**Hand-over after the visit: dish-handling robot arm for kitchens**

The customer is a start-up building kitchen help for people who cannot stand at a sink for long. They want a dish-handling robot arm that rides on a slide behind the sink. It takes a plate, bowl or glass, rinses it and racks it in a counter-top dishwasher. Two units a year, and the first two go straight into trial kitchens. They expect users' comments to change its outside.

**What it must do**
- Hold a dish of up to 0.9 kg in any direction.
- Reach at least 950 mm from shoulder to fingertip, and travel at least 500 mm sideways.
- Cross 500 mm while making a quarter turn, in 6 s.
- Put plates into a rack with about 5 mm to spare.
- Notice a dish before touching it, and feel grip and contact.
- Keep hold of the dish, and not fall, when power is cut.

**Where it lives**
- The hand works under a running tap at 60 °C; the rest gets splashed.
- A 12 mm finger must not reach the slide's guides or drive.
- The slide stands on a shelf 1,100 x 400 mm. M6 screws come up from below in two rows 108 mm apart, six a row at 140 mm.
- Arm and slide together: at most 25 kg, for two people to carry in.

**What it connects to**
- Their dry cabinet holds drivers, computer and stop circuit. It supplies 48, 24, 12 and 5 V through three 37-contact leads at one end of the slide.
- They will try other hands, so the wrist needs an ISO 9409-1-31.5-4-M5 face.

**Service and money**
- The forearm and the motors must come off on site without cutting a lead.
- Aim: €60,000 a unit, with no more than €5,000 of tooling in all.

We have machining, sheet metal, welding, printing and assembly in house, and regular suppliers for castings, mouldings, rubber, extrusions, gears, electronics and finishing.

The designer's answer:

## What a 0.9 kg dish asks of the joints

Six turning axes place a dish at any angle without help from the slide. Shoulder to elbow is √(405² + 80²) = 413 mm, elbow to wrist 377 and wrist to fingertip 267: 1,057 mm in all.

The dish weighs 8.8 N. Held in the palm about 0.99 m out, it loads the shoulder pitch J2 with 8.7 N m. With the arm's own weight I estimate 46 N m at J2, 16 at the elbow J3 and 3 at the wrist J5, to be confirmed by weighing.

## Main choices

| Question | Chosen | Why the alternative loses |
|---|---|---|
| Slide drive | Ball screw 12 x 4 | On a 16-tooth pulley the motor pulls only 0.16/0.0076 = 21 N, which leaves little for the drag of the seals. The screw gives 0.16 x 2π x 0.9/0.004 = 226 N directly |
| Guides | Two size 15 rails, 80 mm apart | About 50 N m of tilt puts 50/0.08/2 = 310 N on a runner. One 15 mm rail with two runners would see 1.7 kN across its width |
| Reducers | Strain wave | Cheaper planetary units have some 10' of play: 3.1 mm at the fingertip from J2 and 1.9 from J3, which is the rack's whole 5 mm |
| Pitch motors | Beside the reducer, on a belt | In line, J2's 83 mm motor would end 123 mm from the arm's middle; now the cover ends at 55. The belt's 3:1 would be lost too |
| Structure | Milled plates under loose covers | Load-bearing shells need patterns or moulds, and each change asked for by users would reach the bearings |
| Hand | Mitten with one driven thumb | Several fingers need a motor and a wet seal each; sliding jaws put their guides in the water |

## Torque, axis by axis

| Axis | Needs | Rated | Drive |
|---|---|---|---|
| Slide | 14 kg (estimate) at 0.5 m/s²: 7 N, plus seal drag | 200 N | 60 W, screw |
| J1 turn | 3 kg m² (estimate) to 60°/s in 0.3 s: 10 N m | 30 N m | 60 W, 3:1, 100:1 |
| J2 | 46 N m | 60 | 100 W, 3:1, 160:1 |
| J3 | 16 | 30 | 60 W, 3:1, 100:1 |
| J4 roll | 3 | 7.8 | frameless motor, 100:1 |
| J5 | 3 | 6 | 20 W, 1.5:1, 100:1 |
| J6 | 0.9 with the dish 100 mm off axis | 4 | 20 W, 100:1 |
| Thumb | 35 N x 95 mm = 3.3 | 3.3 | 5 W, 2.4:1, 100:1 |

J2's motor gives 0.2 x 480 x 0.65 = 62 N m. Slide, J1 and J3 share one motor, so one spare serves three axes. The thumb's 35 N holds a hanging dish if friction exceeds 8.8/(2 x 35) = 0.13.

## Carrying J2's torque into the arm

Eight M6 screws on a 30 mm circle clamp flexspline, hub and drive plate together. At the reducer's 157 N m peak each must press with 157/(8 x 0.15 x 0.015) = 8.7 kN, which an M6 of class 12.9 gives. A crossed roller bearing and a ball bearing on the far side carry the hub.

The upper arm is a box of two 6 mm plates, 60 wide. Below the box the drive plate stands alone, so it is 12 thick there, eight times as stiff in twist. Across the hub's bore and two screw holes its section modulus is about 4,300 mm³, so 46 N m makes 11 MPa. Stiffness sets the thickness.

Aluminium serves the weight limit. The bed weighs about 1.7 kg; in steel it would gain 3.2 kg.

## Keeping water and fingers out

The slide's cover hangs outside the side walls and 6 mm below their tops. The carriage's wings dip under its edges. The gap between wall and cover is 9.25 mm, too narrow for a 12 mm finger. The bed's windows drain to the sink's side.

The hand has an O-ring at its neck, sponge in its seams and a lip seal on the thumb's spool. Its shells are PA12, which bears hot water, knocks and tapping screws. The bare wrist has nickel-plated IP65 reducers, and its exposed screws are stainless.

## Feeling the dish

Five infrared sensors behind a window see the dish coming. Eight pressure pads and six touch chips feel it, two three-axis sensors lie under the thumb's pad, and a six-axis sensor sits at the wrist. A milled bone carries the pinch, so the printed thumb is only a cover.

## Leads that pass every joint

The 8 mm harness goes through J4 in a fixed tube of 12 mm bore, which its 11 mm connector passes. Six in-line connectors free the forearm and the motors of the slide, J1, J2, J3 and the thumb; those of J4, J5 and J6 unplug at a board in the forearm. The slide's motor shares a plug with the limit switches, whose leads pass a closed bush; its own connector, behind it under the hood, saves opening that plug. The slide's cable chain lies flat in a drained tray, bending at 48 mm radius.

## Pieces at two a year

| Pieces | Material | Process, and what it asks |
|---|---|---|
| Bed | 6061-T6 | Sawn and routed; rail seats and shoulders in one clamping |
| Plates, cheeks, blocks, yoke, thumb bone | 6061-T6 | Milled, mostly in two set-ups; side holes in jigs |
| Column, J2 housing, rings, thumb spool | 6061-T6 | Turned, then drilled |
| J2 hub and input shaft, trunnions, tool flange | Stainless 303 | Turned |
| Slide cover, splash wall, end plate, chain tray | 5052-H32 | Laser cut, bent where needed |
| Pad carrier, cover straps | Stainless 304 | Laser cut, tapped |
| Arm covers | Resin | Printed, sanded, painted |
| Base covers, hand shells, cable boxes | PA12 | Powder printed, smoothed, painted |
| Thumb gears | Stainless 303, brass idler | Turned, hobbed |
| Pads, spool seal | EPDM | Pressed in simple two-part moulds, the only moulds |
| Four boards | FR4 | Etched, soldered, varnished |

Motors, reducers, belts, bearings, rails, screw, sensors and connectors are bought.

## Building and servicing it

The slide comes first, then the base as a unit on four M8 screws, a dowel and a diamond pin. Shoulder, upper arm and elbow drive follow. The forearm is built on the bench with its wrist and bolted to J3. Then come hand, thumb and the arm's covers; those of slide and base go on with them. Leads are laid before the parts that close over them. Motors slide 2 mm each way to tension their belts. The encoders are absolute; home switches are needed only after service.

## Check against the brief

- **Dish 0.9 kg:** met on rated torque at every axis. The thumb has no reserve at 35 N, and the friction of 0.13 that its grip needs isn't shown on wet, soapy dishes: it must be measured, and if it is lower, the thumb needs a stronger drive. A wide plate held level by its rim is to be tested.
- **Reach:** met, 1,057 mm for the 950 asked. **Travel:** met, 600 mm for 500.
- **500 mm and a quarter turn in 6 s:** met; 5 s at 100 mm/s plus ramps, with the turn's 1.5 s at 60°/s running meanwhile.
- **5 mm at the rack:** to be tested.
- **Sensing:** fitted; to be tested with wet dishes and glass.
- **Power cut:** thumb, slide, J1, J2, J3 and J5 have brakes. J4 and J6 have none, to save length and weight, and may creep: to be tested; one that does needs a brake. The brakes sit on the motors, so a broken belt would let its joint fall: there the need is missed. J2, J3 and J5 each need a second brake on the reducer's input, made to drop when a belt breaks too; still open are its size, the width, weight and current it adds, and what notices the break, as the encoders sit on the motors as well.
- **Tap water at 60 °C, and splashes:** to be tested.
- **Finger:** met; the gap is 9.25 mm along the sides and 10.25 beside the motor's plate, both under 12.
- **Shelf:** met, 1,008 x 318 mm for the slide on 1,100 x 400. The loops hanging behind the base are to be tested over the full motion.
- **M6 pattern, cabinet leads:** met; the bed has two rows of six M6 threads, 108 mm apart and at 140 mm, and the slide's motor end has three inlets of 37 contacts. **Tool face:** met for screws, recess, pin and rim. The screws to J6 stand on a 41 mm circle and need a disc 50 mm across, over which a tool that centres on the standard's 40 mm rim would not go. So the rim stands 6 mm in front of the disc, and the hand sits that much further out. The screws' heads lie sunk in the disc; four notches let them in and leave about four fifths of the rim. A tool whose socket is deeper than 6 mm would meet the disc.
- **25 kg:** to be weighed; I estimate 20 to 23 kg.
- **No lead cut:** met for the forearm and the arm's motors; those of J4 and J6 leave with their housings. The slide's motor unplugs at its own connector, but must come off with its plate left in place, as the limit switches' leads pass through that plate: to be tried.
- **€60,000 and €5,000 of tooling:** not costed; the bought parts, our own hours and the rubber moulds must be priced before release. Printed covers, milled plates, shared motors and only small rubber moulds serve both.

Also open: J6's lead has only about 15 mm to spare at J5's far stop; this must be measured on the first arm, and the loop made longer if it pulls. The slide's cover spans 794 mm with 2 mm over the carriage, so a hard lean of about 100 N may make it rub: it needs thicker sheet or higher end blocks.

The model that follows doesn't have the second brakes of J2, J3 and J5. It must not be released for the trial kitchens until they are settled.

design.py (build123d, millimetres) builds the pieces and their assembly, and ends with product, the parts list, where each made piece names the folder of its shop programs. Its other words: bodies: what moves as one, the first standing still; joins: how the copies of a body hold; joints: a tree, each at 0 in the pose drawn; stops: copies that meet at the end of a range; couples: gears, screws, belts and cables; cables: drawn only; order: each copy with the way it comes from, and how far; show: about six seconds of the product at work; stands: false if it is held, hung or bolted down; mounted: what a wall, door or bench holds; bends: pressed aside as the other moves; yearly: how many are made in a year; spec: the ratings, loads, sizes and flows of such a product; drives: what moves each axis; tools: tool points with their payload. Part 1 of 6:

FILE: design.py
"""Kitchen assist robot: a six-axis dish-handling arm with a mitten hand, on a slide behind the sink."""

import functools
import math
from bisect import bisect
from itertools import accumulate

from build123d import *


# ---- Skeleton. Arm links have x to the rear, y up the link and z along the pitch axes, toward the belts.
J2_AHEAD, J2_HEIGHT = 52, 276
J3_AHEAD, UPPER_LENGTH, FORE_LENGTH = 80, 405, 377
Q1, Q2, Q3, Q4, Q5, Q6, Q_THUMB = -22, -4.3, 110.6, 38, 75, -28, 6
J1_RANGE, J2_RANGE, J3_RANGE, J4_RANGE, J5_RANGE, J6_RANGE = (-150, 150), (-50, 130), (0, 140), (-135, 135), (-100, 100), (-150, 150)
THUMB_RANGE, THUMB_STOPS, OVERRUN = (-62, 8), (-65, 8.5), 3  # the thumb from parallel to the palm; the hard stops of J1 to J6 lie OVERRUN past the controller's limits

# ---- Shop standards
WALL, LEAD_IN, PLAY, GRIP, NIP = 2.5, 0.5, 0.02, 0.02, 0.01  # covers; chamfers; slip fits; press fits; bearing seats
CLEAR = {2: 2.4, 2.5: 2.9, 3: 3.4, 4: 4.5, 5: 5.5, 6: 6.6, 8: 9}  # ISO 273
CAP_HEAD = {2: 3.8, 2.5: 4.5, 3: 5.5, 4: 7, 5: 8.5, 6: 10, 8: 13}  # ISO 4762
KEY_SIZE = {2: 1.5, 2.5: 2, 3: 2.5, 4: 3, 5: 4, 6: 5, 8: 6}
PITCH = {2: 0.4, 2.5: 0.45, 3: 0.5, 4: 0.7, 5: 0.8, 6: 1, 8: 1.25}
BEARINGS = {"608": (8, 22, 7), "688": (8, 16, 5), "6800": (10, 19, 5), "6803": (17, 26, 5), "6804": (20, 32, 7), "6900": (10, 22, 6)}  # sealed on both sides
PIN, J5_PIN = 3, 5  # hardened stop pins
HUB_PIN, FLANGE_PIN = (PIN, 30, 5), (5, 10, 4)  # diamond pins, which take the torque where a spigot centres: diameter, length, length of the head
BASE_PIN = (6, 16, 8.5)  # the same, where a dowel centres the base
FLAG, FLAG_PROUD = (4, 8), 1.2  # steel pin that a home switch looks at, and how far it stands out of the aluminium
PILOT = 0.8  # depth of the recess that centres a link on a reducer's output, which stands 1 proud and has the lead-in
SHORT_HOME, HOME_LENGTH, LONG_HOME, HOME_GAP = 12, 16, 22, 0.4  # M3 home switches, set to that gap and locked
SHIM, SHIM_T = (13, 10.1), (0.7, 2)  # the rings under and over J2's input bearing
RING_GAP, ROLLER_SHIM, RING_NIP = 0.3, (47, 40.1, 0.5), 0.03  # J2's roller bearing: gap under the outer clamp; the inner ring's shim, picked from steps of 0.02 to give that nip
TIE_STRAP, TIE_HEAD, TIE_EYE = (3.6, 1.2), (6.4, 8.8, 4.6), (4.4, 1.8)  # cable tie with a screw eye M4
NUT_FLATS, NUT_T = 5.5, 2.4  # ISO 4032 M3

# ---- Bought drive parts
# Hollow strain wave units: flange, its thickness, bolt circle, screws, body, depth, output height, length, bore, shaft, output, its bolt circle, threads, size, input end, its bolt circle
HOLLOW = {20: dict(od=95, ft=8, pcd=84, n=12, body=74, depth=25.5, top=19, length=51.5, bore=21, shaft=26, out=62, opcd=46, on=8, om=4, end=34, ipcd=27.5),
          17: dict(od=84, ft=7, pcd=74, n=12, body=64, depth=28.5, top=20, length=56.5, bore=19, shaft=24, out=54, opcd=40, on=12, om=3, end=32, ipcd=25.5),
          14: dict(od=74, ft=7, pcd=64, n=8, body=54, depth=26, top=19, length=52.5, bore=14, shaft=18, out=45, opcd=34, on=8, om=3, end=27, ipcd=20.5)}
CUP = dict(od=85, width=10, pcd=75, pd=63.5, low=-21.8, boss=40, boss_t=5.3, bore=20, bpcd=30, hub=25, high=15.2, shaft=11, key=4)  # cup set 25
ROLLER = (40, 65, 10)  # crossed roller bearing of J2
# Mini strain wave units: body, length, output, its bolt circle, thread, bolt angles, mounting circle, thread, pilot, input shaft, its length
MINI = {11: dict(d=40, length=21.5, out=30, opcd=23, om=2.5, angles=(30, 150, 210, 330), pcd=32, m=3, pilot=16, shaft=5, reach=14.5),
        8: dict(d=33, length=22, out=22, opcd=17, om=2.5, angles=(45, 135, 225, 315), pcd=26, m=2, pilot=14, shaft=3, reach=13.5)}
SPIGOT = 8  # centring spigot on a mini unit's output
FLAT = dict(d=70, length=15, out=48, opcd=41, pcd=62, pilot=36)  # flat unit 14
FLAT_HUB, FLAT_SCREW_Z = (12, 12), 10  # its wave generator's hub: diameter, and its end, flush with the motor's shaft; the set screw in it
# Servo motors: can, its length, shaft, its length, pilot, bolt circle, thread, screws, brake, its length, encoder, its length
SERVO = {100: dict(d=40, length=56, shaft=6, reach=15.5, pilot=16, pcd=28, m=3, n=4, brake=32, bl=17, encoder=30, el=10),
         60: dict(d=40, length=44, shaft=6, reach=15.5, pilot=16, pcd=28, m=3, n=4, brake=32, bl=17, encoder=30, el=10),
         20: dict(d=26, length=50, shaft=4, reach=14.5, pilot=10, pcd=21.5, m=2, n=2, brake=24, bl=14, encoder=22, el=8),
         5: dict(d=22, length=34, shaft=3, reach=13.5, pilot=8, pcd=18, m=2, n=2, brake=20, bl=12, encoder=18, el=7)}
SHAFT_FLAT = 0.5
BELT_PITCH, BELT_WIDTH, PULLEY_WIDTH, PULLEY_WEB, TENSION = 3, 6, 8.5, 4, 2  # HTD 3M; TENSION: the motor slides so far each way
SMALL_TEETH, LARGE_TEETH, WRIST_TEETH = 16, 48, 24
BELT_TEETH = {1: 89, 2: 109, 3: 85, 5: 53}

# ---- Slide (x along the counter, y toward the sink)
TRAVEL, OVERTRAVEL, LIMIT_AT = 600, 4, 302  # the controller's travel; from its ends to the buffers; where the limit switches cut the drive
BED_FROM, BED_TO, BED_WIDTH, BED_T, RAIL_Z = -405, 447, 120, 10, 8
BED_BOLTS, BED_WINDOWS_X, BED_WINDOW = [(x, y) for x in range(-350, 351, 140) for y in (-54, 54)], range(-270, 271, 135), (123, 46)
BED_DRAINS_X, BED_DRAIN = (-270, -150, 30, 150, 270), (36, 2.5)  # under the bed, from each window out to the sink's side: width, height
RAIL_LENGTH, RAIL_WIDTH, RAIL_Y, RAIL_PITCH, RAIL_H, RUNNER_X, RUNNER_HOLES, RUNNER = 760, 15, 40, 60, 28, 38, 26, (39.4, 34)  # profile rail 15
SCREW_Z, NUT_BODY, NUT_PCD, NUT_BLOCK, SCREW_END = 25, 24, 32, (20, 43), 6  # ball screw 12 x 4
FIXED_BEARING, BEARING_CAP, CAP_PCD, END_FLOAT = (8, 22, 11), (30, 4), 30, 2  # double-row angular bearing 30/8; how far the other end's bearing can float
END_BLOCK, BLOCK_BOLT_Y, BUFFER_Z, BUFFER, MOTOR_PLATE_T, COUPLING_ROOM = (56, 44, 16), 21, 44, 10, 12, (30, 6)
MOTOR_BOLT_Y, MOTOR_DOWEL_Y, LIMIT_LEADS = 27, 54, (-43, 17)
HOOD, HOOD_VISOR, HOOD_SCREWS, HOOD_CABLE_X = (538, -50, 34), 438, [(-55, 34), (39, 34)], 526  # the motor's hood: its end, from and to y; its screws: y, z
CARRIAGE, CHANNEL, DATUM_T, LAND_FROM = (150, 176, 14), (44, 6), 1.5, 38
NECK_Y, GROOVE_Y, WING_Z = 62.5, (68, 74), (19.5, 25.5)  # each wing goes down outside a wall, passes under the cover's edge and rises to its land
LIMIT_SWITCH, LIMIT_GAP, LIMIT_HOLES = (20, 9, 11), 1, [(9, 0), (16, 0)]
COVER_T, COVER_LOW, COVER_SCREW_Y, GUARD_T, GUARD_TOP = 1.5, 27, 10, 1, 33  # the cover's edges hang outside the walls and below their tops
WALL_SCREWS_X, WALL_SCREW_Z = (-380, -255, -130, 0, 130, 255, 380), 6
TRAY_FROM, TRAY_REAR, TRAY_LIP, TRAY_DRAINS_X, TRAY_DRAIN = -470, 228, 20, range(-325, 326, 130), (114, 52)
CHAIN_D, CHAIN_LANES, CHAIN_LOOP, CHAIN_Z, CHAIN_THREAD, CHAIN_END = 28, (106, 202), -249, 26, 32, 25  # round cable chain, which lies flat in the tray: its fixed and its moving run, where it turns
CHAIN_BOX, SOCKET_BOX, SOCKET_BOX_TOP, SOCKET_ROW, PANEL_T = (124, 224, -72, 24), (74, 226, 393, 442), 52, (96, 132, 168, 204), 4  # both boxes: from and to x, from and to y of the base
CARRIAGE_Z, COVER_Z = RAIL_Z + RAIL_H, RAIL_Z + END_BLOCK[1]
FOOT_Z, COVER_HALF, GUARDS_TO = COVER_Z + 3, (sum(GROOVE_Y) + COVER_T) / 2, SOCKET_BOX[3] - 0.3
BLOCK_AT = (TRAVEL + CARRIAGE[0]) / 2 + OVERTRAVEL + BUFFER
SCREW_HALF = BLOCK_AT + END_BLOCK[2] + RING_GAP - FIXED_BEARING[2]

# ---- Base
FOOT_HALF, FOOT_T, FOOT_TAIL, BASE_BOLTS, BASE_DOWEL = (90, 72), 10, (166, 3), (81, 60), (81, 46)  # FOOT_TAIL: from where the foot is only the chain box's lid, and how thick
SOCKETS, SOCKET_D, LEAD_PLUG = [(146, -48), (146, 0)], 22, (11, 18)  # LEAD_PLUG: each half of an in-line connector
ANGLED_PLUG, LOOM_FOLD, LOOM_DROOP = (16, 48), (236, 0, 112), 16  # where the loom's two halves are spliced, and how the splice hangs
COLUMN_Z, J1_SEAT, COLUMN_D, COLUMN_BORE, COLUMN_FLANGE, COLUMN_PCD = FOOT_Z + FOOT_T - 2, 182, 96, 88, (115, 8), 105
BELT_WINDOW, BELT_WINDOW_DROP = (44, 36), 10  # reaches under the pulley, so that the belt can be changed through it
J1_PLATE_X, J1_PLATE_W, J1_PLATE_Z, POST_D, POSTS = (56, 108), 66, (122, 144), 12, [(70, -26), (70, 26), (101, -26), (101, 26)]
DRUM_D, DRUM_TOP, DRUM_BEVEL, DRUM_MOUTH, BOX_REAR, BOX_WIDTH = 122, 199, 13, 92, 112, 72
BOX_SCREWS_X, BOX_SCREW_Z, DRUM_SCREW_Z, BASE_CABLE, J1_LEAD_HOLE = (62, 93), 127, 170, (-20, 176), (85.5, -26.5)
GROMMET_HOLE = 12  # passes the plug of the J1 motor's lead
CODINGS = {"A": 120, "B": 150, "C": 180}  # angle between a round connector's two keys: neighbours differ

# ---- Shoulder
SHOULDER_R, SHOULDER_HALF, SHOULDER_RIM, SHOULDER_LOW, DECK, SHOULDER_REAR, SLOPE_SHUT = 53, 55, 38, -68, -13, 149, 66
HATCH = (92, 132, 36, 2.5)  # from, to, half width, height
SHOULDER_SCREWS, SHOULDER_GROMMET = [(-7, 34), (-14, -35), (69, -20)], 16
P_CLIP, CLIP_X, CLIP_SPACER = (10, 12, 0.8, 1.5, 13), 137, 20  # holds the shoulder's cable: its diameter, the band's width and thickness, rubber, to the screw
P_CLIP_HIGH = P_CLIP[0] / 2 + P_CLIP[2] + P_CLIP[3]
CHEEK_IN, CHEEK_OUT, IDLE_IN, IDLE_OUT = 32, 40, 38, 46  # faces of the drive cheek and of the idle cheek
FLOOR_T, FLOOR_SCREWS_X, FLOOR_DOWELS_X = 10, (22, 62, 102, 138), (34, 126)
J1_RIM, J1_STOP_T, J1_TOOTH = 68, 5, (37.5, 45, 12)  # the floor's pilot rim; J1's stop block, and its tooth: from and to radius, width
J2_MOTOR_ANGLE, J2_MOTOR_FACE, J2_SEAT, J2_HOUSING_D, J2_ROLLER_Z, J2_BOLT_START, J2_STOP_R = -18.5, 34, 17, 92, -18.5, 25, 43

# ---- Upper arm
ARM_X, ARM_DEPTH, ARM_WIDTH, BEVEL, BEVEL_R = -5, 84, 96, 16, 14
UPPER_COVER, UPPER_LIP, SEAM_Z, SLIT, LOOM_Y, LOOM_D = (58, 356), 50, -6, (5, 28), 108, 24
RIBS_Y, HEAD_Y, RIB_T, RIB_SCREW_X = (193, 313), 354, 10, 18
UPPER_SCREWS_Y = (66, *RIBS_Y)
UPPER_ROOT, UPPER_ROOT_HALF, NECK_OUT = (48, 86), 31, 36  # the block that closes the arm's box at J2; the outer face of the drive plate's thick end
PLATE_IN, PLATE_OUT, PLATE_WIDTH, GROOVE, CABLE_WAY, LOOM_TIE_Y = 24, 30, 60, 1, (44, 22), 174
GROOVE_PLAY = 0.2  # on each side of root, ribs and head: the grooves only hold them for the screws, and the dowels set the plates to each other

# ---- Elbow
ELBOW_R, ELBOW_END_R, ELBOW_HALF, ELBOW_RIM, ELBOW_SHUT, J3_MOTOR_ANGLE = 44, 24, 52, 32, 30, -15.5
ELBOW_SCREWS, ELBOW_FAR_SCREWS = [(1, 11), (-5.5, -7.5), (52, -16)], [(-8, 28), (-8, -28), (44, -12)]
ELBOW_CHEEK_OUT, J3_SEAT, YOKE_T, YOKE_NECK, J3_STOP_R, BRIDGE_FEET = 36, 6, 12, 44, 35, [(9.5, 35), (-14.5, -33)]
ROLL_D, ROLL_FROM = 72, 45.5
ROLL_FLOOR, ROLL_FACE, YOKE_RIM, HEEL_R, SCREW_GUARD_T = 59, 67, 60, 2.6, 5  # back and face of the yoke's flange
HARNESS_D, DUCT_R, DUCT_WIDTH, GUIDE_SCREWS = 8, 28, 8.6, [(-29.5, -4), (8, -29)]  # the forearm's 31 cores, and their bend into J4's bore
J4_STOP_T, J4_TOOTH, J4_LUG_TOP = 4, (27.5, 36, 10), 71.5  # J4's stop block, its tooth: from and to radius, width; the yoke's lug
GUIDE_TUBE, GUIDE_FROM, GUIDE_TO = (13, 12), 63.5, 151  # the fixed tube in J4's turning shaft

# ---- Forearm
FORE_DEPTH, FORE_COVER, TONGUE_R, TONGUE_HALF, TONGUE_RAMP = 82, (64, 335), 22, 56, (303, 310)
FORE_SCREWS_Y, FORE_SCREW_Z, WRIST_NOTCH = (76, 186, 327), 5, (3.5, 40)  # WRIST_NOTCH: depth and radius of the hollow in the covers' ends that lets J5 reach its stops
FORE_IN, FORE_OUT, FORE_PLATE_HALF, TIE, TIE_X, HAND_CABLE_D = 39, 44, 23, (8, 9), 19, 6
J6_LEAD_D, J6_TIE, J6_LOOP_R, J6_LOOP_Y = 4, (-16, 255), 20, 235  # the lead to J6, the screw of its tie, and the radius and centre of its slack loop
J4_SEAT = ROLL_FACE + HOLLOW[14]["top"]
ROOT_DISC, ROOT_LUG, ROOT_END, ROOT_D, ROOT_SCREWS, STATOR_Y = 97, 117, 145, 60, [(x, y) for x in (-12, 12) for y in (102, 112)], 123
ROOT_FLAT, STRAP, STRAP_SCREW_Y = 37.5, (19, 2, 71.5), 91.5  # the covers' straps: width, thickness, where they begin
STATOR, ROTOR_HUB_END, GUIDE_PCD = (50, 35, 26, 8), 139.5, 55  # frameless motor 50 x 8: outside, gap, rotor bore, stack
JUNCTION, JUNCTION_Y, BOARD_T, SPACER = (84, 40), 248, 1.6, 5
JUNCTION_PLUGS = {"power": (-30, 0), "signal": (-21, 0), "J4": (-11, -9), "J4 home": (-11, 9), "J5 home": (7, 0), "J6 home": (7, 12), "hand 0": (18, -12), "hand 1": (18, 5),
                  "J5": (29.5, -8), "J6": (29.5, 11)}

# ---- Wrist
WRIST_HALF, WRIST_SLOT, WRIST_BACK, WRIST_WIDTH, DISC_FROM, DISC_T, DISC_D, J5_STOP_R = 17.5, 26.6, -14, 30, 26, 5, 72, 15
FLANGE_Y, FLANGE_D, FLANGE_T, FLANGE_PCD, FLANGE_RECESS = 47, 50, 7, 31.5, 20  # ISO 9409-1-31.5-4-M5
FLANGE_RIM, FLANGE_FACE = 40, 13  # the standard's rim, which stands in front of the disc that takes J6's screws, and the height of its face
SENSOR_D, SENSOR_T, CHEEK_SCREWS_Z = 44, 16, (14, 20)

# ---- Hand (x along the roll axis from the force sensor, z toward the back of the hand)
PALM_TILT, PALM_Z, PARTING, SKIN = 12, 10, 5, 2
# Rows: x, half width, then depth below and height above the widest line, which runs WIDEST over the palm
HAND_ROWS = [(5, 22, 12, 9), (9, 30, 12, 15), (18, 37, 12, 23), (34, 42, 12, 31), (60, 45, 12, 37), (100, 46, 12, 38), (135, 44, 12, 31),
             (160, 38, 12, 23), (176, 29, 12, 17), (187, 17, 11, 10), (191, 6, 5, 4)]
WIDEST, PINCH, PINCH_X = 9, 35, 95  # newtons on a dish's rim at the thumb's rated torque, and how far from its hinge
COLLAR_D, HINGE, BARREL_R, BARREL_HALF, ROOT_HALF = 48, (40, -28), 20, 48.5, 46.5
PANEL, PANEL_SCREWS, SIDE_SCREW = (13, 163, 33), (48, 28), (66, 10.5, 42)  # back cover: from, to, half width; its screws; on each flank: x and z over the palm, the seat's y
ENTRY_AT, ENTRY_SLOPE, INSERT, INSERT_NIP, CABLE_Y = (41.7, 36.5), 28, (19, 12, 6), 0.5, 3.7  # where both cables dive into the back cover; the seat of their rubber insert, and how far it squeezes it all round
SEAM_LINE, END_CAP_D, DIMPLE, PALM_PLATE_R = (0.6, 0.3), 22, (2, 0.5), (15, 13)  # width and depth of drawn seams; the barrel's end caps; pin marks; bends of the seam across the palm
TIP_CAP = (177, 9)  # the seam of a flush round cap on the back, near the tip: x, diameter
SEAM_GAP, SEAM_SPONGE, COVER_SPONGE, LEDGE, LEDGE_DEPTH = 0.7, 1, 1.5, (-3.2, 2.5), (3, 4.8)  # sponge is squeezed by a third; the cover's ledge: from its edge, under the outer face
LEDGE_FOOT = [(20, 30), (31, 27), (63, 27), (110, 19.3), (126, 12.7)]  # x and z at which the ledge's lower edge is cut blunt, where the flanks are steep
O_RING, O_RING_X, O_GROOVE, COLLAR_PLAY = (39, 2.5), 3.4, (39.2, 3.15), 0.3  # the collar's seal and its turned groove in the frame's neck
COLLAR_SCREWS, COLLAR_WALL = [(6.1, -26.3), (6.1, 26.3)], 9.6  # shut the collar like a split clamp; they stand in the shells' thick rear wall, which ends there
COLLAR_EAR, COLLAR_LAND = (6, -3.5, 8), 4.6  # their ears: diameter, from the head's seat, to; the lands that meet there
WASHERS = {2: (5, 2.2, 0.3), 2.5: (6, 2.7, 0.5), 3: (7, 3.2, 0.5)}  # nylon sealing washers
SADDLE_R, SADDLE_ARC, SPOOL_ARC, SPOOL_SHOWS = (17.3, 19.6), (-167, 19), (-148, 1), (-24.5, 3.5)  # the palm shell's wall round the spool, and its opening: angles from +x, and along the hinge
SPOOL_SEAL = (2.4, 4, 17.6, 18.5)  # foot of the seal round that opening: from and to its distance from the edge, from and to radius
SEAT_RIM = 1  # the wall at each end of that foot's seat
SEAL_LIP = (0.2, 0.9, 0.4)  # its lip, which slopes toward the water: its tip from that edge, thickness, nip
PADS = [(88, -22), (88, 22), (112, -28), (112, 28), (144, -24), (144, 24), (119, 0), (176, 0)]  # on the palm; the last four carry touch chips
PAD_D, PAD_FRONT, WINDOW, WINDOW_X, CROSS = 15, -1.5, (34, 24), 148, 8
CHIP, CHIP_NIP = (2, 2, 0.8), 0.1  # each touch chip lies under its pad, whose rubber presses on it by so much
PAD_STEM, PAD_WEB, PAD_NIP, CHIP_POCKET = 7.5, (13.4, 0.8), 0.4, 4.4  # a pad's stem hangs on a web (to that diameter, so thick), which it bends by the nip as it stands on its sensor
PALM_BOARD_Z, CONTROL_Z, BOARD_POSTS, SHELL_SCREWS, PALM_SCREW_X = 6, 12.6, [(100, -12), (100, 12), (129, -16), (129, 16)], [(92, -38), (92, 38), (167, -20), (167, 20)], 72
HAND_PLUGS = {"hand 0": (88.5, 1), "thumb sensors": (88, 14), "force sensor": (113, 18.3), "palm": (128.5, 0)}
TIP_PROP, CORD_GRIP_X, CORD_GRIP_Z, CORD_GRIP_GAP, BRIDGE_Z = (179.5, -1.5), 55, 32, 5.6, (20, 26.5)
PALM_PLUG_X, PH_HEIGHT, GH_HEIGHT, SH_HEIGHT = 164, 5.7, 4.2, 2.9  # JST sockets
FRAME_X, FRAME_HALF, NECK_D, NECK_LENGTH, FRAME_D, DRIVE_T, HAND_SCREWS_Z = (10, 17), 30, 42.9, 6.3, 40, 5, (-14, 2)
MODULE, THUMB_TEETH, GEAR_Y, GEAR_HUB, GEAR_ANGLE = 0.5, (48, 28, 20), (35.5, 39.5, 43.5), 8.5, 110  # wheel, idler, pinion
SPOOL_D, SPOOL_FLAT, FLAT_ANGLE, FLAT_SPAN, SPOOL_SCREWS_Z = 33.6, 14.5, -37, (-24, 3.2), (-12.5, -2.5)  # the flat stays inside the seal over the whole range
SPOOL_LEAD, SPOOL_BUSH, THUMB_STOP_R, THUMB_SLOT = (-21, -24), (6, 2, 6), 11.5, 3.6  # where the thumb's lead enters and leaves the spool, whose hole passes its plug; its slit sleeve; the stop pin and its slot
BONE_FOOT, BONE_HEEL, BONE_Z = (-17.6, 3, 6), (23, 35.5), (-8.4, -4.4, -0.9, 0.9)  # foot: from, to, thickness; the heel: from, to; heights of heel, underside and the two floors
BONE = [(28, -19.5, 5), (46, -15.5, 9), (78, -5, 4.5), (78, 5, 4.5), (46, 15.5, 9), (28, 19.5, 5)]  # a tub, which the pad's carrier closes
BONE_ROOM = [(31, -17.5, 3.8), (44, -12.5, 8.8), (70.5, -4.5, 3.8), (70.5, 4.5, 3.8), (44, 12.5, 8.8), (31, 17.5, 3.8), (27, 2, -4.4), (27, -2, -4.4)]
THUMB_GASKET, CARRIER_SCREWS, CARRIER_SEAT, THUMB_LEAD, LEAD_LOW = (1.6, 1, 1.5), [(27, 0), (78.5, -5), (78.5, 5)], -0.2, (31, 17.5), -13.7  # its rebate's width and depth, and the sponge
THUMB_BOARD, THUMB_POSTS, THUMB_PLUG, THUMB_SPACER = [(56, -14, 1.5), (70, -4.5, 3.5), (70, 4.5, 3.5), (56, 14, 1.5)], [(59, -9.5), (59, 9.5)], (58, 0), 1
THUMB_LANDS = [(64.6, 8.2), (71.2, 3.2)]  # on each side of that board, for a three-axis sensor's lead and for a chip's
THUMB_ROWS = [(2, 32, 22, 6), (28, 33, 22, 6), (42, 30, 20, 6), (60, 22, 15.5, 6), (80, 17, 10.5, 6), (95, 14, 5.5, 6), (102, 8, 3, 5), (104, 3, 1.5, 4)]
THUMB_WIDEST, THUMB_HEEL = 3, 13
THUMB_FACE, THUMB_SENSORS, THUMB_CHIPS, CARRIER_GAP, CARRIER_T = 6.6, [(44, -12.5), (44, 12.5)], [(78, 0), (91, 0)], 1, 2.5
THUMB_PAD_T, PAD_FACE, PAD_LEAN, PAD_HOLLOW = 7.4, 22.4, 5.5, (80, 45, 1.2)  # its face, so far from the hinge, lies flat on a 5 mm rim; the hollow for a glass: x, radius, depth
CHIP_LEADS, CHIP_LEADS_D, SENSOR_HOLE = (71, 0), 5, 13  # the carrier's holes for the chips' leads and the sensors' buttons


# ======================================================================== Features

CUT = Mode.SUBTRACT
UP = (Align.CENTER, Align.CENTER, Align.MIN)
ALONG, FLIP, ACROSS = Rot(-90, 0, 0), Rot(180, 0, 0), Rot(0, 90, 0)  # turn z onto +y, -z and +x


def polar(r, angle, centre=(0, 0)):
    return centre[0] + r * math.cos(math.radians(angle)), centre[1] + r * math.sin(math.radians(angle))


def ring(pcd, count, start=0, centre=(0, 0)):
    return [polar(pcd / 2, start + 360 * k / count, centre) for k in range(count)]


def outline(circles, grow=0):
    """The face inside a string drawn counterclockwise round circles (x, y, r); a negative r is a hollow corner."""
    circles = [(Vector(x, y), r + grow) for x, y, r in circles]
    runs = []
    for (a, ra), (b, rb) in zip(circles, circles[1:] + circles[:1]):
        out = Vector(*polar(1, math.degrees(math.atan2((b - a).Y, (b - a).X) - math.acos((ra - rb) / (b - a).length))))
        runs.append((a + out * ra, b + out * rb))
    edges = []
    for (p, q), (r, _) in zip(runs, runs[1:] + runs[:1]):
        edges.append(Edge.make_line(p, q))
        if (r - q).length > 1e-6:
            edges.append(Edge.make_tangent_arc(q, q - p, r))
    return Face(Wire(edges))


def oblong(x0, x1, y0, y1, r=0):
    return outline([(x0 + r, y0 + r, r), (x1 - r, y0 + r, r), (x1 - r, y1 - r, r), (x0 + r, y1 - r, r)])


def slot(centre, d, angle, half=TENSION):
    return outline([(*polar(-half, angle, centre), d / 2), (*polar(half, angle, centre), d / 2)])


def bow(r, width, half):
    """A round-ended arc about the origin, that half angle to each side of +x."""
    with BuildSketch() as face:
        SlotArc(Edge.make_circle(r, start_angle=-half, end_angle=half), width)
    return face.face()


def sector(r0, r1, start, end):
    """A piece of a ring about the origin, between two angles."""
    outer, inner = [[polar(r, angle) for angle in (start, (start + end) / 2, end)] for r in (r1, r0)]
    return Face(Wire([Edge.make_three_point_arc(*outer), Edge.make_line(outer[2], inner[2]), Edge.make_three_point_arc(*inner[::-1]), Edge.make_line(inner[0], outer[0])]))


def stop_lug(tooth, limit, inner):
    """A sector about +x whose flat faces meet a tooth on -x when it has turned to that limit, plus the overrun, either way."""
    _, outer, width = tooth
    free = 180 - limit - OVERRUN
    apex = (width / 2 / math.sin(math.radians(free)), 0)
    with BuildSketch() as lug:
        Polygon(apex, polar(2 * outer, -free, apex), polar(2 * outer, free, apex), align=None)
        Circle(outer, mode=Mode.INTERSECT)
        Circle(inner, mode=CUT)
    return lug.face()


def stop_block(size, screws, t, tooth, high):
    """An arc that lies on a hollow unit's flange, under so many of its screws, with a tooth on +x between the middle two."""
    u, (inner, outer, width) = HOLLOW[size], tooth
    pitch = 360 / u["n"]
    with BuildPart() as block:
        pad(bow(u["pcd"] / 2, u["pcd"] - 2 * inner, pitch * (screws - 1) / 2), 0, t)
        pad(oblong(inner, outer, -width / 2, width / 2), t, high)
        holes(CLEAR[3], 0, t, ring(u["pcd"], u["n"], -pitch * (screws - 1) / 2)[:screws])
    return block.part


def pad(face, z0, z1, mode=Mode.ADD, at=Pos()):
    extrude(at * Pos(0, 0, z0) * face, amount=z1 - z0, dir=Plane(at).z_dir, mode=mode)


def disc(d, z0, z1, points=((0, 0),), mode=Mode.ADD, at=Pos()):
    with Locations(*[at * Pos(x, y, min(z0, z1)) for x, y in points]):
        Cylinder(d / 2, abs(z1 - z0), align=UP, mode=mode)


def holes(d, z0, z1, points=((0, 0),), at=Pos()):
    disc(d, z0, z1, points, CUT, at)


def mouth(d, z, way, points=((0, 0),), depth=LEAD_IN, at=Pos()):
    """A lead-in or countersink of 90 degrees on holes of diameter d that run from z toward way."""
    with Locations(*[at * Pos(x, y, z) * (Pos() if way > 0 else FLIP) for x, y in points]):
        Cone(d / 2 + depth, d / 2, depth, align=UP, mode=CUT)


def seat(d, z0, z1, points=((0, 0),), at=Pos()):
    """A fitting bore from its mouth z0 to z1."""
    holes(d, z0, z1, points, at)
    mouth(d, z0, z1 - z0, points, min(LEAD_IN, 0.3 if d < 8 or abs(z1 - z0) < 2 else 1), at)


def counterbores(m, z0, z1, depth, points):
    """For ISO 4762 screws that go in at z0."""
    holes(CLEAR[m], z0, z1, points)
    holes(CAP_HEAD[m] + 0.5, z0, z0 + math.copysign(depth, z1 - z0), points)


def countersinks(m, z0, z1, points):
    """For ISO 10642 screws that go in at z0."""
    holes(CLEAR[m], z0, z1, points)
    mouth(CLEAR[m], z0, z1 - z0, points, (2.24 * m - CLEAR[m]) / 2)


def cross_holes(d, depth, places):
    """Holes that run down the z of each place."""
    for place in places:
        holes(d, 0, -depth, at=place)


def turned(*corners, at=Pos()):
    """Revolves an outline of (diameter, z), or (diameter, z, chamfer), about z."""
    points = [Vector(c[0] / 2, 0, c[1]) for c in corners]
    path = []
    for k, (corner, p) in enumerate(zip(corners, points)):
        path += [p + (q - p).normalized() * corner[2] for q in (points[k - 1], points[(k + 1) % len(points)])] if len(corner) > 2 else [p]
    add(at * Solid.revolve(Face(Wire.make_polygon(path)), 360, Axis.Z))


def motor_slots(watts, centre, angle, z0, z1):
    """The pilot and the screws of a motor, drawn out along its belt. Screws in line with the belt share one slot, which runs through the pilot's."""
    m = SERVO[watts]
    width = max(CLEAR[m["m"]], 2.7)
    pad(slot(centre, m["pilot"] + 0.1, angle), z0, z1, CUT)
    for point in ring(m["pcd"], 2, angle + 90, centre):
        pad(slot(point, width, angle), z0, z1, CUT)
    if m["n"] == 4:
        pad(slot(centre, width, angle, m["pcd"] / 2 + TENSION), z0, z1, CUT)


def centres(axis):
    """Distance between the pulleys of that axis's belt."""
    r1, r2 = [n * BELT_PITCH / (2 * math.pi) for n in (WRIST_TEETH if axis == 5 else LARGE_TEETH, SMALL_TEETH)]
    c = 60
    for _ in range(20):
        a = math.asin((r1 - r2) / c)
        c = (BELT_TEETH[axis] * BELT_PITCH - r1 * (math.pi + 2 * a) - r2 * (math.pi - 2 * a)) / (2 * math.cos(a))
    return c


def section(x, y0, y1, z0, z1, n, mid):
    """The outline across x: y0 to y1 wide at height mid, z0 to z1 high; n (above, below) is 2 for an ellipse and more for a fuller one."""
    y, half, edges = (y0 + y1) / 2, (y1 - y0) / 2, []
    for high, power in zip((z1 - mid, z0 - mid), n):
        turns = [k * math.pi / 400 for k in range(401)]
        rise = [abs(math.sin(t)) ** (2 / power) if 0 < k < 400 else 0 for k, t in enumerate(turns)]
        fine = [Vector(x, y + half * math.copysign(abs(math.cos(t)) ** (2 / power), math.cos(t)), mid + high * r) for t, r in zip(turns, rise)]
        run = [0, *accumulate((b - a).length for a, b in zip(fine, fine[1:]))]
        spots = [(bisect(run, s := run[-1] * k / 12) - 1, s) for k in range(1, 12)]
        points = [fine[0], *(fine[i] + (fine[i + 1] - fine[i]) * ((s - run[i]) / (run[i + 1] - run[i])) for i, s in spots), fine[-1]]
        ways = [Vector(0, 0, way * high).normalized() * (run[-1] / 12) for way in (1, -1)]
        edges.append(Edge.make_spline(points, ways, parameters=list(range(13)), scale=False))
    return Wire(edges)


def flowing(rows, count=26):
    """Rows of numbers at even steps, on curves that pass through the given ones and never overshoot them."""
    steps = [math.hypot(b[0] - a[0], max(abs(v - u) for u, v in zip(a[1:], b[1:]))) for a, b in zip(rows, rows[1:])]
    rates = [[(v - u) / h for u, v in zip(a, b)] for a, b, h in zip(rows, rows[1:], steps)]
    slopes = [rates[0], *([2 * p * q / (p + q) if p * q > 0 else 0 for p, q in zip(a, b)] for a, b in zip(rates, rates[1:])), rates[-1]]
    out = []
    for i in range(count):
        s, k = i * sum(steps) / (count - 1), 0
        while k < len(steps) - 1 and s > steps[k]:
            s, k = s - steps[k], k + 1
        t, h = s / steps[k], steps[k]
        out.append([(1 + 2 * t) * (1 - t) ** 2 * a + t * (1 - t) ** 2 * h * p + t * t * (3 - 2 * t) * b + t * t * (t - 1) * h * q
                    for a, b, p, q in zip(rows[k], rows[k + 1], slopes[k], slopes[k + 1])])
    return out


def inset(rows, wall):
    """Rows (x, half width, below, above) of the room inside a wall of that thickness."""
    if not wall:
        return rows
    rows = flowing(rows, 200)
    first, last = rows[0][0] + wall, rows[-1][0] - wall
    inner = [(b[0], *(b[i] - wall * math.hypot(1, (c[i] - a[i]) / (c[0] - a[0])) for i in (1, 2, 3))) for a, b, c in zip(rows, rows[1:], rows[2:])]
    return [r for r in inner if first <= r[0] <= last and min(r[1:]) > 1.2]


# ======================================================================== Bought parts

def socket(m, z):
    with BuildSketch(Plane.XY.offset(z)) as hexagon:
        RegularPolygon(KEY_SIZE[m] / 2, 6, major_radius=False)
    extrude(hexagon.sketch, amount=-0.5 * m, mode=CUT)


def make_cap_screw(m, length):
    with BuildPart() as screw:
        turned((0, -length), (m, -length, 0.12 * m), (m, 0), (CAP_HEAD[m], 0), (CAP_HEAD[m], m, 0.1 * m), (0, m))
        socket(m, m)
    return screw.part


def make_countersunk_screw(m, length):
    with BuildPart() as screw:
        turned((0, -length), (m, -length, 0.1 * m), (m, -0.62 * m), (2.24 * m, 0), (0, 0))
        socket(m, 0)
    return screw.part


def make_button_screw(m, length):
    with BuildPart() as screw:
        turned((0, -length), (m, -length, 0.12 * m), (m, 0), (1.9 * m, 0), (1.9 * m, 0.1 * m), (1.5 * m, 0.35 * m), (0.8 * m, 0.55 * m), (0, 0.55 * m))
        socket(2.5, 0.55 * m)
    return screw.part


def make_tapping_screw(d, length):
    with BuildPart() as screw:
        turned((0, -length), (d, -length, 0.25 * d), (d, 0), (1.8 * d, 0), (1.8 * d, 0.7 * d, 0.3 * d), (0, 0.7 * d))
    return screw.part


def make_set_screw(m, length):
    with BuildPart() as screw:
        turned((0, -length), (m, -length, 0.12 * m), (m, 0), (0, 0))
    return screw.part


def make_washer(outside, inside, thickness):
    with BuildPart() as washer:
        disc(outside, 0, thickness)
        holes(inside, 0, thickness)
    return washer.part


def make_o_ring():
    bore, cord = O_RING
    with BuildPart() as seal:
        Torus((bore + cord) / 2, cord / 2)
    return seal.part


def make_lock_nut():
    with BuildPart() as nut:
        with BuildSketch():
            RegularPolygon(NUT_FLATS / 2, 6, major_radius=False)
            Circle(3 / 2, mode=CUT)
        extrude(amount=NUT_T)
    return nut.part


def make_dowel(d, length):
    with BuildPart() as pin:
        turned((0, 0), (d, 0, 0.1 * d), (d, length, 0.1 * d), (0, length))
    return pin.part


def make_diamond_pin(d, length, head):  # an m6 shank, a grinding relief, and a g6 head that bears on two lands, along x
    fit, neck, relief = d - NIP / 2, 0.9 * d, head - 0.4
    with BuildPart() as pin:
        turned((0, 0), (fit, 0, 0.1 * d), (fit, relief), (neck, relief), (neck, head), (d, head), (d, length, 0.1 * d), (0, length))
        pad(oblong(-d, d, -d, d) - outline([(0.75 * d, 0, 0), (0, 0.4 * d, 0), (-0.75 * d, 0, 0), (0, -0.4 * d, 0)]), 0, head, CUT)
    return pin.part


def make_bearing_ring(d, outside, width, outer):
    split = d + 0.32 * (outside - d)
    with BuildPart() as race:
        if outer:
            turned((split + 0.2, 0), (outside, 0, 0.3), (outside, width, 0.3), (split + 0.2, width))
        else:
            turned((d, 0), (split, 0), (split, width), (d, width))
    return race.part


def make_roller_ring(outer):
    d, outside, width = ROLLER
    with BuildPart() as race:
        if outer:
            turned((53, 0), (outside, 0, 0.5), (outside, width, 0.5), (53, width), (53, 7.4), (57.4, 5), (53, 2.6))
        else:
            turned((d, 0, 0.5), (51, 0), (51, 2.8), (52.4, 3.2), (56.4, 5), (52.4, 6.8), (51, 7.2), (51, width), (d, width, 0.5))
    return race.part


def make_hollow_housing(size):
    u = HOLLOW[size]
    with BuildPart() as case:
        turned((u["shaft"] + 0.9, -u["depth"]), (u["body"], -u["depth"], 0.8), (u["body"], 0), (u["od"], 0), (u["od"], u["ft"]), (u["body"], u["ft"]),
               (u["body"], u["top"] - 1, 0.8), (u["out"] + 0.9, u["top"] - 1), (u["out"] + 0.9, 2), (u["shaft"] + 0.9, 2))
        holes(3.5, 0, u["ft"], ring(u["pcd"], u["n"]))
    return case.part


def make_hollow_output(size):
    u = HOLLOW[size]
    with BuildPart() as flange:
        turned((u["shaft"] + 0.9, 2.3), (u["out"], 2.3), (u["out"], u["top"], 0.3), (u["shaft"] + 0.9, u["top"]))
        holes(u["om"], u["top"], u["top"] - 2 * u["om"], ring(u["opcd"], u["on"]))
    return flange.part


def input_end(size):
    return HOLLOW[size]["top"] + 1 - HOLLOW[size]["length"]


def make_hollow_input(size):
    u, low = HOLLOW[size], input_end(size)
    with BuildPart() as shaft:
        turned((u["bore"], low), (u["end"], low, 0.3), (u["end"], -u["depth"] - 0.4), (u["shaft"], -u["depth"] - 0.4), (u["shaft"], u["top"] + 1, 0.5), (u["bore"], u["top"] + 1))
        holes(3, low, low + 5, ring(u["ipcd"], 6))
    return shaft.part


def make_circular_spline():
    with BuildPart() as spline:
        turned((1.002 * CUP["pd"], 0), (CUP["od"], 0, 0.8), (CUP["od"], CUP["width"], 0.8), (1.002 * CUP["pd"], CUP["width"]))  # the fine teeth are drawn smooth
        holes(CLEAR[4], 0, CUP["width"], ring(CUP["pcd"], 12))
    return spline.part


def make_flexspline():
    d, low, top = 0.993 * CUP["pd"], CUP["low"], CUP["width"]
    with BuildPart() as cup:
        turned((CUP["bore"], low), (CUP["boss"], low), (CUP["boss"], low + 0.4), (d - 0.8, low + 0.4, 2.6), (d - 0.8, -0.8), (d, 0), (d, top), (d - 2.3, top),
               (d - 2.3, low + 1.1, 2.3), (CUP["boss"], low + 1.1), (CUP["boss"], low + CUP["boss_t"]), (CUP["bore"], low + CUP["boss_t"]))
        holes(CLEAR[6], low, 0, HUB_BOLTS)
        holes(PIN + PLAY, low, 0, HUB_DOWELS)
    return cup.part


def make_wave_generator():
    with BuildPart() as plug:
        turned((CUP["shaft"], 0), (0.95 * CUP["pd"], 0), (0.95 * CUP["pd"], 9.7), (56, 9.7), (56, 6), (48, 6), (48, 9.7), (CUP["hub"], 9.7), (CUP["hub"], CUP["high"]), (CUP["shaft"], CUP["high"]))
        pad(oblong(0, CUP["shaft"] / 2 + 1.8, -CUP["key"] / 2, CUP["key"] / 2), 0, CUP["high"], CUT)
        holes(4, 0, CUP["hub"], at=Pos(0, 0, 12.5) * ALONG)
    return plug.part


def make_key():
    with BuildPart() as key:  # DIN 6885 A 4 x 4 x 12
        pad(slot((0, 0), CUP["key"], 0, 4), 0, CUP["key"])
    return key.part


def make_mini_housing(size):
    """The mounting face lies on z = 0; the input shaft points up and the output looks down."""
    u = MINI[size]
    with BuildPart() as case:
        turned((u["shaft"] + 0.3, 2), (u["pilot"], 2, 0.3), (u["pilot"], 0), (u["d"], 0, 0.5), (u["d"], 1 - u["length"], 0.5), (u["out"] + 0.6, 1 - u["length"]),
               (u["out"] + 0.6, -13), (u["d"] - 14, -13), (u["d"] - 14, -6), (u["shaft"] + 0.3, -6))
        holes(u["m"], 0, -6.5, ring(u["pcd"], 4))
    return case.part


def mini_bolts(size):
    return [polar(MINI[size]["opcd"] / 2, a) for a in MINI[size]["angles"]]


def make_mini_output(size):
    u = MINI[size]
    with BuildPart() as flange:
        turned((0, -u["length"] - 3), (SPIGOT, -u["length"] - 3, 0.4), (SPIGOT, -u["length"]), (u["out"], -u["length"], 0.3), (u["out"], -13.3), (0, -13.3))
        holes(u["om"], -u["length"], 6 - u["length"], mini_bolts(size))
    return flange.part


def shaft_flat(d, z0, z1):
    pad(oblong(d / 2 - SHAFT_FLAT, d, -d, d), z0, z1, CUT)


def make_mini_input(size):
    u = MINI[size]
    with BuildPart() as shaft:
        turned((0, -12.7), (u["d"] - 14.6, -12.7), (u["d"] - 14.6, -6.3), (u["shaft"], -6.3), (u["shaft"], u["reach"], 0.3), (0, u["reach"]))
        shaft_flat(u["shaft"], 5, u["reach"])
    return shaft.part


J6_STOP_R, J6_SHAFT_LENGTH = FLAT["pcd"] / 2, DISC_T + FLAT_HUB[1]
J6_PINS = [polar(J6_STOP_R, 90 + way * (J6_RANGE[1] + OVERRUN + 5.5)) for way in (-1, 1)]
J6_HOME, DISC_BOLTS = polar(J6_STOP_R, 90), [polar(FLAT["pcd"] / 2, a) for a in (0, 35, 145, 180, 215, 325)]


def make_flat_housing():
    with BuildPart() as case:
        turned((30.6, -1.5), (FLAT["pilot"], -1.5, 0.3), (FLAT["pilot"], 0), (FLAT["d"], 0, 0.5), (FLAT["d"], FLAT["length"], 1), (FLAT["out"] + 0.6, FLAT["length"]), (FLAT["out"] + 0.6, 8), (30.6, 8))
        holes(3, 0, 7, DISC_BOLTS)
        holes(3, 0, FLAT["length"], [J6_HOME])
        holes(PIN - GRIP, FLAT["length"], FLAT["length"] - 7, J6_PINS)  # these and the switch's thread are made to order
    return case.part


def make_flat_output():
    with BuildPart() as flange:
        turned((12.6, 8.3), (FLAT["out"], 8.3), (FLAT["out"], FLAT["length"] + 1, 0.3), (FLANGE_RECESS, FLAT["length"] + 1, 0.3), (FLANGE_RECESS, 12), (12.6, 12))
        holes(3, FLAT["length"] + 1, FLAT["length"] - 5, ring(FLAT["opcd"], 4))
    return flange.part


def make_flat_input():
    shaft, (hub, end) = SERVO[20]["shaft"], FLAT_HUB
    with BuildPart() as plug:
        turned((shaft, 1, 0.3), (30, 1), (30, 7.7), (hub, 7.7), (hub, end), (shaft, end))
        pad(oblong(shaft / 2 - SHAFT_FLAT, shaft, -shaft / 2, shaft / 2), 1, end)  # D bore
        holes(2, 0, hub, at=Pos(0, 0, FLAT_SCREW_Z) * ACROSS)
    return plug.part


def make_motor_stator(watts):
    """The flange lies on z = 0 and the shaft points up."""
    m = SERVO[watts]
    with BuildPart() as can:
        turned((m["shaft"] + 0.2, 2), (m["pilot"], 2, 0.3), (m["pilot"], 0), (m["d"], 0, 0.5), (m["d"], -m["length"], 1), (m["shaft"] + 0.2, -m["length"]),
               (m["shaft"] + 0.2, 6 - m["length"]), (m["d"] / 2 + 0.8, 6 - m["length"]), (m["d"] / 2 + 0.8, -8), (m["shaft"] + 0.2, -8))
        holes(m["m"], 0, -6, ring(m["pcd"], m["n"], 90))
    return can.part


def make_motor_rotor(watts, braked=True, reach=None):
    m = SERVO[watts]
    reach = reach or m["reach"]
    tail = -m["length"] - m["bl"] * braked - m["el"] + 3
    with BuildPart() as rotor:
        turned((0, tail), (m["shaft"], tail), (m["shaft"], 6.3 - m["length"]), (m["d"] / 2, 6.3 - m["length"]), (m["d"] / 2, -8.3), (m["shaft"], -8.3), (m["shaft"], reach, 0.3), (0, reach))
        if braked:
            disc(m["brake"] - 7, -m["length"] - 4, -m["length"] - 2)  # friction disc
        disc(m["encoder"] - 7, tail + 1, tail + 2)  # code disc
        shaft_flat(m["shaft"], 5, reach)
    return rotor.part


def make_motor_brake(watts):
    m = SERVO[watts]
    with BuildPart() as brake:
        turned((m["brake"] - 6, 0), (m["brake"], 0), (m["brake"], -m["bl"], 0.5), (m["shaft"] + 0.6, -m["bl"]), (m["shaft"] + 0.6, -4.2), (m["brake"] - 6, -4.2))
    return brake.part


def make_motor_encoder(watts):
    m = SERVO[watts]
    with BuildPart() as cap:
        turned((m["encoder"] - 5, 0), (m["encoder"], 0), (m["encoder"], -m["el"], 1), (0, -m["el"]), (0, 2 - m["el"]), (m["encoder"] - 5, 2 - m["el"]))
    return cap.part


def make_frameless_stator():
    outside, gap, _, stack = STATOR
    with BuildPart() as stator:
        turned((gap, 0), (gap + 1, 0), (gap + 1, -4, 1.5), (outside - 3.2, -4, 1.5), (outside - 3.2, 0), (outside, 0), (outside, stack), (outside - 3.2, stack),
               (outside - 3.2, stack + 6.5), (gap + 1, stack + 6.5), (gap + 1, stack), (gap, stack))
    return stator.part


def make_tube(outside, inside, length):
    with BuildPart() as tube:
        turned((inside, 0), (outside, 0, 0.2), (outside, length, 0.2), (inside, length))
    return tube.part


def tie_reach(bundle):
    """From the bundle's axis to the wall, and along the wall to the screw."""
    return (bundle + TIE_STRAP[1] + TIE_HEAD[0]) / 2, bundle / 2 + TIE_HEAD[2] + TIE_EYE[0]


def make_cable_tie(bundle):
    """The eye lies on z = 0 about the origin, and the bundle runs along y on its -x side."""
    (high, aside), (width, t), r = tie_reach(bundle), TIE_STRAP, bundle / 2
    with BuildPart() as tie:
        disc(bundle + 2 * t, -width / 2, width / 2, [(-aside, -high)], at=ALONG)
        pad(oblong(-aside, r + t - aside, -width / 2, width / 2), high - r - t, high)
        pad(oblong(r - aside, -TIE_EYE[0], -TIE_HEAD[1] / 2, TIE_HEAD[1] / 2, 1), 0, TIE_HEAD[0])
        pad(outline([(0, 0, TIE_EYE[0]), (-TIE_EYE[0], 0, 3)]), 0, TIE_EYE[1])
        holes(bundle, -10, 10, [(-aside, -high)], ALONG)
        holes(TIE_EYE[0], 0, TIE_EYE[1])
    return tie.part


def make_chip(length, width, height):
    with BuildPart() as chip:
        Box(length, width, height, align=UP)
    return chip.part


def pulley_flange(teeth):
    return teeth * BELT_PITCH / math.pi + 2.6


def make_pulley(teeth, bore, pcd=0):
    """On a shaft with a set screw through the teeth, or with pcd on a hollow unit's input end."""
    tip = teeth * BELT_PITCH / (2 * math.pi) - 0.381
    with BuildPart() as pulley:
        with BuildSketch():
            Circle(tip)
            with PolarLocations(tip, teeth):
                SlotOverall(2.56, 2, mode=CUT)
        extrude(amount=PULLEY_WIDTH)
        disc(pulley_flange(teeth), 0, 1)
        disc(pulley_flange(teeth), PULLEY_WIDTH - 1, PULLEY_WIDTH)
        if pcd:
            seat(bore, 0, PULLEY_WIDTH - PULLEY_WEB)
            holes(pcd - 8, 0, PULLEY_WIDTH)
            countersinks(3, PULLEY_WIDTH, 0, ring(pcd, 3))
        else:
            seat(bore, 0, PULLEY_WIDTH)
            holes(3, 0, tip + 1, at=Pos(0, 0, PULLEY_WIDTH / 2) * ACROSS)
    return pulley.part


def make_belt(axis):
    """The driven pulley lies at the origin and the motor's on +x."""
    r1, r2 = [n * BELT_PITCH / (2 * math.pi) for n in (WRIST_TEETH if axis == 5 else LARGE_TEETH, SMALL_TEETH)]
    wheels = [(0, 0, r1), (centres(axis), 0, r2)]
    with BuildPart() as belt:  # drawn from its back to the land between the teeth
        pad(outline(wheels, 0.8), -BELT_WIDTH / 2, BELT_WIDTH / 2)
        pad(outline(wheels, -0.37), -BELT_WIDTH / 2, BELT_WIDTH / 2, CUT)
    return belt.part


RAIL_HOLES = [(k * RAIL_PITCH, 0) for k in range(-6, 7)]

RUNNER_BOLTS = [(x * RUNNER_HOLES / 2, y * RUNNER_HOLES / 2) for x in (-1, 1) for y in (-1, 1)]


def rail_section(grow):
    side = RAIL_WIDTH / 2 + grow
    half = [(side, 0), (side, 5), (side - 2, 7), (side - 2, 9), (side, 11), (side, 15 + grow)]
    return Plane.YZ * Face(Wire.make_polygon(half + [(-y, z) for y, z in half[::-1]]))


def make_rail():
    with BuildPart() as rail:
        extrude(rail_section(0), amount=RAIL_LENGTH / 2, both=True)
        counterbores(4, 15, 0, 5.3, RAIL_HOLES)
    return rail.part


def make_runner():
    with BuildPart() as block:
        pad(oblong(-RUNNER[0] / 2, RUNNER[0] / 2, -RUNNER[1] / 2, RUNNER[1] / 2), 4.3, RAIL_H)
        pad(oblong(-30.7, 30.7, -16.5, 16.5, 1), 4.3, RAIL_H - 2)
        extrude(rail_section(0.05), amount=40, both=True, mode=CUT)
        holes(4, RAIL_H, RAIL_H - 6, RUNNER_BOLTS)
    return block.part


SCREW_THREAD = (SCREW_HALF + FIXED_BEARING[2] - 2, SCREW_HALF + FIXED_BEARING[2] + 8)


def make_ball_screw():
    tail, (start, end) = -SCREW_HALF - END_FLOAT, SCREW_THREAD
    tight, easy = BEARINGS["608"][0] + NIP / 2, FIXED_BEARING[0] - PLAY / 2
    with BuildPart() as screw:
        turned((0, tail - 7.5), (tight, tail - 7.5, 0.5), (tight, tail), (12, tail), (12, SCREW_HALF), (easy, SCREW_HALF), (easy, start), (8, start), (8, end, 0.5),
               (SCREW_END - PLAY / 2, end), (SCREW_END - PLAY / 2, end + 12, 0.5), (0, end + 12))
    return screw.part


def make_bearing_nut():
    with BuildPart() as nut:
        turned((8, 0), (12, 0), (12, 1), (15, 1), (15, 6.5, 0.5), (8, 6.5))
        pad(oblong(-7, 7, -10, 10), 0, 6.5, Mode.INTERSECT)
    return nut.part


def make_ball_nut():
    with BuildPart() as nut:
        turned((12.1, -10), (40, -10, 0.5), (40, 0), (NUT_BODY, 0), (NUT_BODY, 30, 0.5), (12.1, 30))
        pad(oblong(-25, 25, -15, 15), -10, 30, Mode.INTERSECT)
        holes(CLEAR[4], -10, 0, ring(NUT_PCD, 4, 45))
    return nut.part


def make_coupling():
    with BuildPart() as coupling:
        turned((SCREW_END, 0, 0.3), (19, 0, 0.5), (19, 9), (16, 9), (16, 17), (19, 17), (19, 26, 0.5), (SERVO[60]["shaft"], 26, 0.3))
    return coupling.part


def make_buffer():
    with BuildPart() as buffer:
        turned((0, -8), (4, -8, 0.4), (4, 0), (10, 0), (10, BUFFER, 1), (0, BUFFER))
    return buffer.part


def make_home_switch(length=HOME_LENGTH):
    with BuildPart() as switch:
        turned((0, 0), (3, 0, 0.2), (3, length), (0, length))
    return switch.part


def make_limit_switch():
    """It senses on both flanks, 4 from its nose."""
    length, width, high = LIMIT_SWITCH
    with BuildPart() as switch:
        pad(oblong(0, length, -width / 2, width / 2, 1), 0, high)
        holes(3.2, 0, high, LIMIT_HOLES)
    return switch.part


def cable_way(grow=0):
    return slot((0, 0), CABLE_WAY[1] + 2 * grow, 0, (CABLE_WAY[0] - CABLE_WAY[1]) / 2)


def make_rib_grommet():
    with BuildPart() as grommet:
        pad(cable_way(), -RIB_T / 2, RIB_T / 2)
        for way in (-1, 1):
            pad(cable_way(0.8), way * RIB_T / 2, way * (RIB_T / 2 + 1.5))
        pad(cable_way(-2), -RIB_T, RIB_T, CUT)
    return grommet.part


def make_j4_encoder_reader():
    with BuildPart() as reader:
        Box(7, 8, 4.5, align=UP)
        holes(2, 0, 4)
    return reader.part


def keys(coding, r0, r1, width, z0, z1, mode=Mode.ADD):
    """A connector's main key, and the second one, whose angle is its coding."""
    for angle in (0, CODINGS[coding]):
        pad(oblong(r0, r1, -width / 2, width / 2), z0, z1, mode, Rot(0, 0, angle))


def make_panel_socket(coding):
    """The mouth looks up; the solder cups below are potted."""
    with BuildPart() as body:
        turned((0, -FOOT_T - 6), (SOCKET_D, -FOOT_T - 6, 0.5), (SOCKET_D, 0), (30, 0), (30, 3, 0.5), (SOCKET_D, 3), (SOCKET_D, 11, 0.5), (17, 11, 0.5), (17, 2), (0, 2))
        keys(coding, 7.5, 9, 2, 2, 10)
    return body.part


def make_lead_socket(coding):
    """The mouth lies on z = 0 and the lead leaves downward."""
    d, length = LEAD_PLUG
    with BuildPart() as body:
        turned((0, -length), (d, -length, 1), (d, 0, 0.3), (d - 2.4, 0, 0.3), (d - 2.4, -7), (0, -7))
        keys(coding, d / 2 - 1.8, d / 2 - 1, 1.2, -7, -0.5)
    return body.part


def make_lead_plug(coding):
    d, length = LEAD_PLUG
    with BuildPart() as body:
        turned((0, -6.5), (d - 2.5, -6.5, 0.4), (d - 2.5, 0), (d, 0, 0.3), (d, length, 1), (0, length))
        keys(coding, d / 2 - 1.9, d, 1.4, -7, 0, CUT)
    return body.part


def make_slit_grommet(hole, bore):
    with BuildPart() as grommet:
        turned((bore, -1.5), (hole + 2, -1.5, 0.6), (hole + 2, 0), (hole, 0), (hole, WALL), (hole + 4, WALL), (hole + 4, WALL + 1.5, 0.6), (bore, WALL + 1.5))
    return grommet.part


def make_p_clip_band():
    """Its foot lies on z = 0; the cable runs along y over the origin, and the screw stands on +x."""
    d, width, t, liner, aside = P_CLIP
    r, bend, upper, end = d / 2 + liner + t / 2, liner + t / 2, 1.5 * t + 0.2, aside + width / 2
    fall = math.asin((P_CLIP_HIGH - upper - bend) / (r + bend))
    knee = (r + bend) * math.cos(fall)
    with BuildPart() as band:
        with BuildLine(Plane.XZ) as path:
            Line((end, t / 2), (0, t / 2))
            CenterArc((0, P_CLIP_HIGH), r, -90, -270 - math.degrees(fall))
            CenterArc((knee, upper + bend), bend, 180 - math.degrees(fall), 90 + math.degrees(fall))
            Line((knee, upper), (end, upper))
        with BuildSketch(Plane(origin=(end, 0, t / 2), x_dir=(0, 1, 0), z_dir=(-1, 0, 0))):
            Rectangle(width, t)
        sweep(path=path.line)
        holes(5.3, 0, 5, [(aside, 0)])
        fillet(band.edges().filter_by(Axis.Z).group_by(Axis.X)[-1], 0.4 * width)
    return band.part


def make_p_clip_liner():
    d, width, t, liner, _ = P_CLIP
    with BuildPart() as rubber:
        with BuildSketch(Plane.YZ) as lining:  # a channel that grips the band's edges
            add(oblong(-width / 2 - 1.2, width / 2 + 1.2, -t, t + liner))
            add(oblong(-width / 2 - 0.05, width / 2 + 0.05, -0.05, t + 0.05), mode=CUT)
            add(oblong(2 - width / 2, width / 2 - 2, -2, 0), mode=CUT)
        extrude(amount=d / 2)
        revolve(lining.sketch, axis=Axis((0, 0, P_CLIP_HIGH), (0, 1, 0)), revolution_arc=285)
        split(bisect_by=Plane.XY)
    return rubber.part


def make_cable_bush():
    with BuildPart() as bush:
        add(make_tube(8, 6, J1_PLATE_Z[1] - J1_PLATE_Z[0]))
        pad(oblong(0, 5, -0.4, 0.4), 0, 30, CUT)  # it springs over the lead
    return bush.part


def make_chain_end():
    with BuildPart() as fitting:
        turned((24, -12), (CHAIN_THREAD, -12, 0.8), (CHAIN_THREAD, 0), (37, 0), (37, 5, 0.5), (34, 5), (34, CHAIN_END, 1), (CHAIN_D + 1, CHAIN_END, 1), (CHAIN_D + 1, 10), (24, 10))
    return fitting.part


def make_loom_plug(coding):
    with BuildPart() as plug:
        turned((SOCKET_D, 4), (29, 4, 1), (29, 15, 1), (26, 15), (26, 22, 1), (0, 22), (0, 2.5), (16.8, 2.5, 0.5), (16.8, 11), (SOCKET_D, 11))
        keys(coding, 7.3, 9, 2.3, 2, 11, CUT)
    return plug.part


def make_angled_plug(coding):
    """The cable leaves along x, ANGLED_PLUG[0] out and ANGLED_PLUG[1] up."""
    out, up = ANGLED_PLUG
    with BuildPart() as plug:
        add(make_loom_plug(coding))
        disc(25.6, 20, up - out)
        add(Solid.revolve(Pos(0, 0, up - out) * Face(Wire.make_circle(12.8)), 90, Axis((out, 0, up - out), (0, 1, 0))))
    return plug.part


def make_force_sensor():
    with BuildPart() as sensor:
        turned((0, -2), (FLANGE_RECESS - PLAY, -2, 0.4), (FLANGE_RECESS - PLAY, 0), (SENSOR_D, 0, 0.5), (SENSOR_D, 11), (SENSOR_D - 2, 11), (SENSOR_D - 2, 12), (SENSOR_D, 12),
               (SENSOR_D, SENSOR_T, 0.5), (16, SENSOR_T, 0.4), (16, SENSOR_T - 3), (0, SENSOR_T - 3))
        counterbores(5, SENSOR_T, 0, SENSOR_T - 4, ring(FLANGE_PCD, 4, 45))
        holes(3, SENSOR_T, SENSOR_T - 7, ring(FLANGE_PCD, 4))
        holes(5 + PLAY, 0, 4, [polar(FLANGE_PCD / 2, 90)])
    return sensor.part


def make_three_axis_sensor():
    with BuildPart() as sensor:
        turned((3, 0), (16, 0, 0.4), (16, 8, 0.4), (9, 8), (9, 11), (3, 11))
    return sensor.part
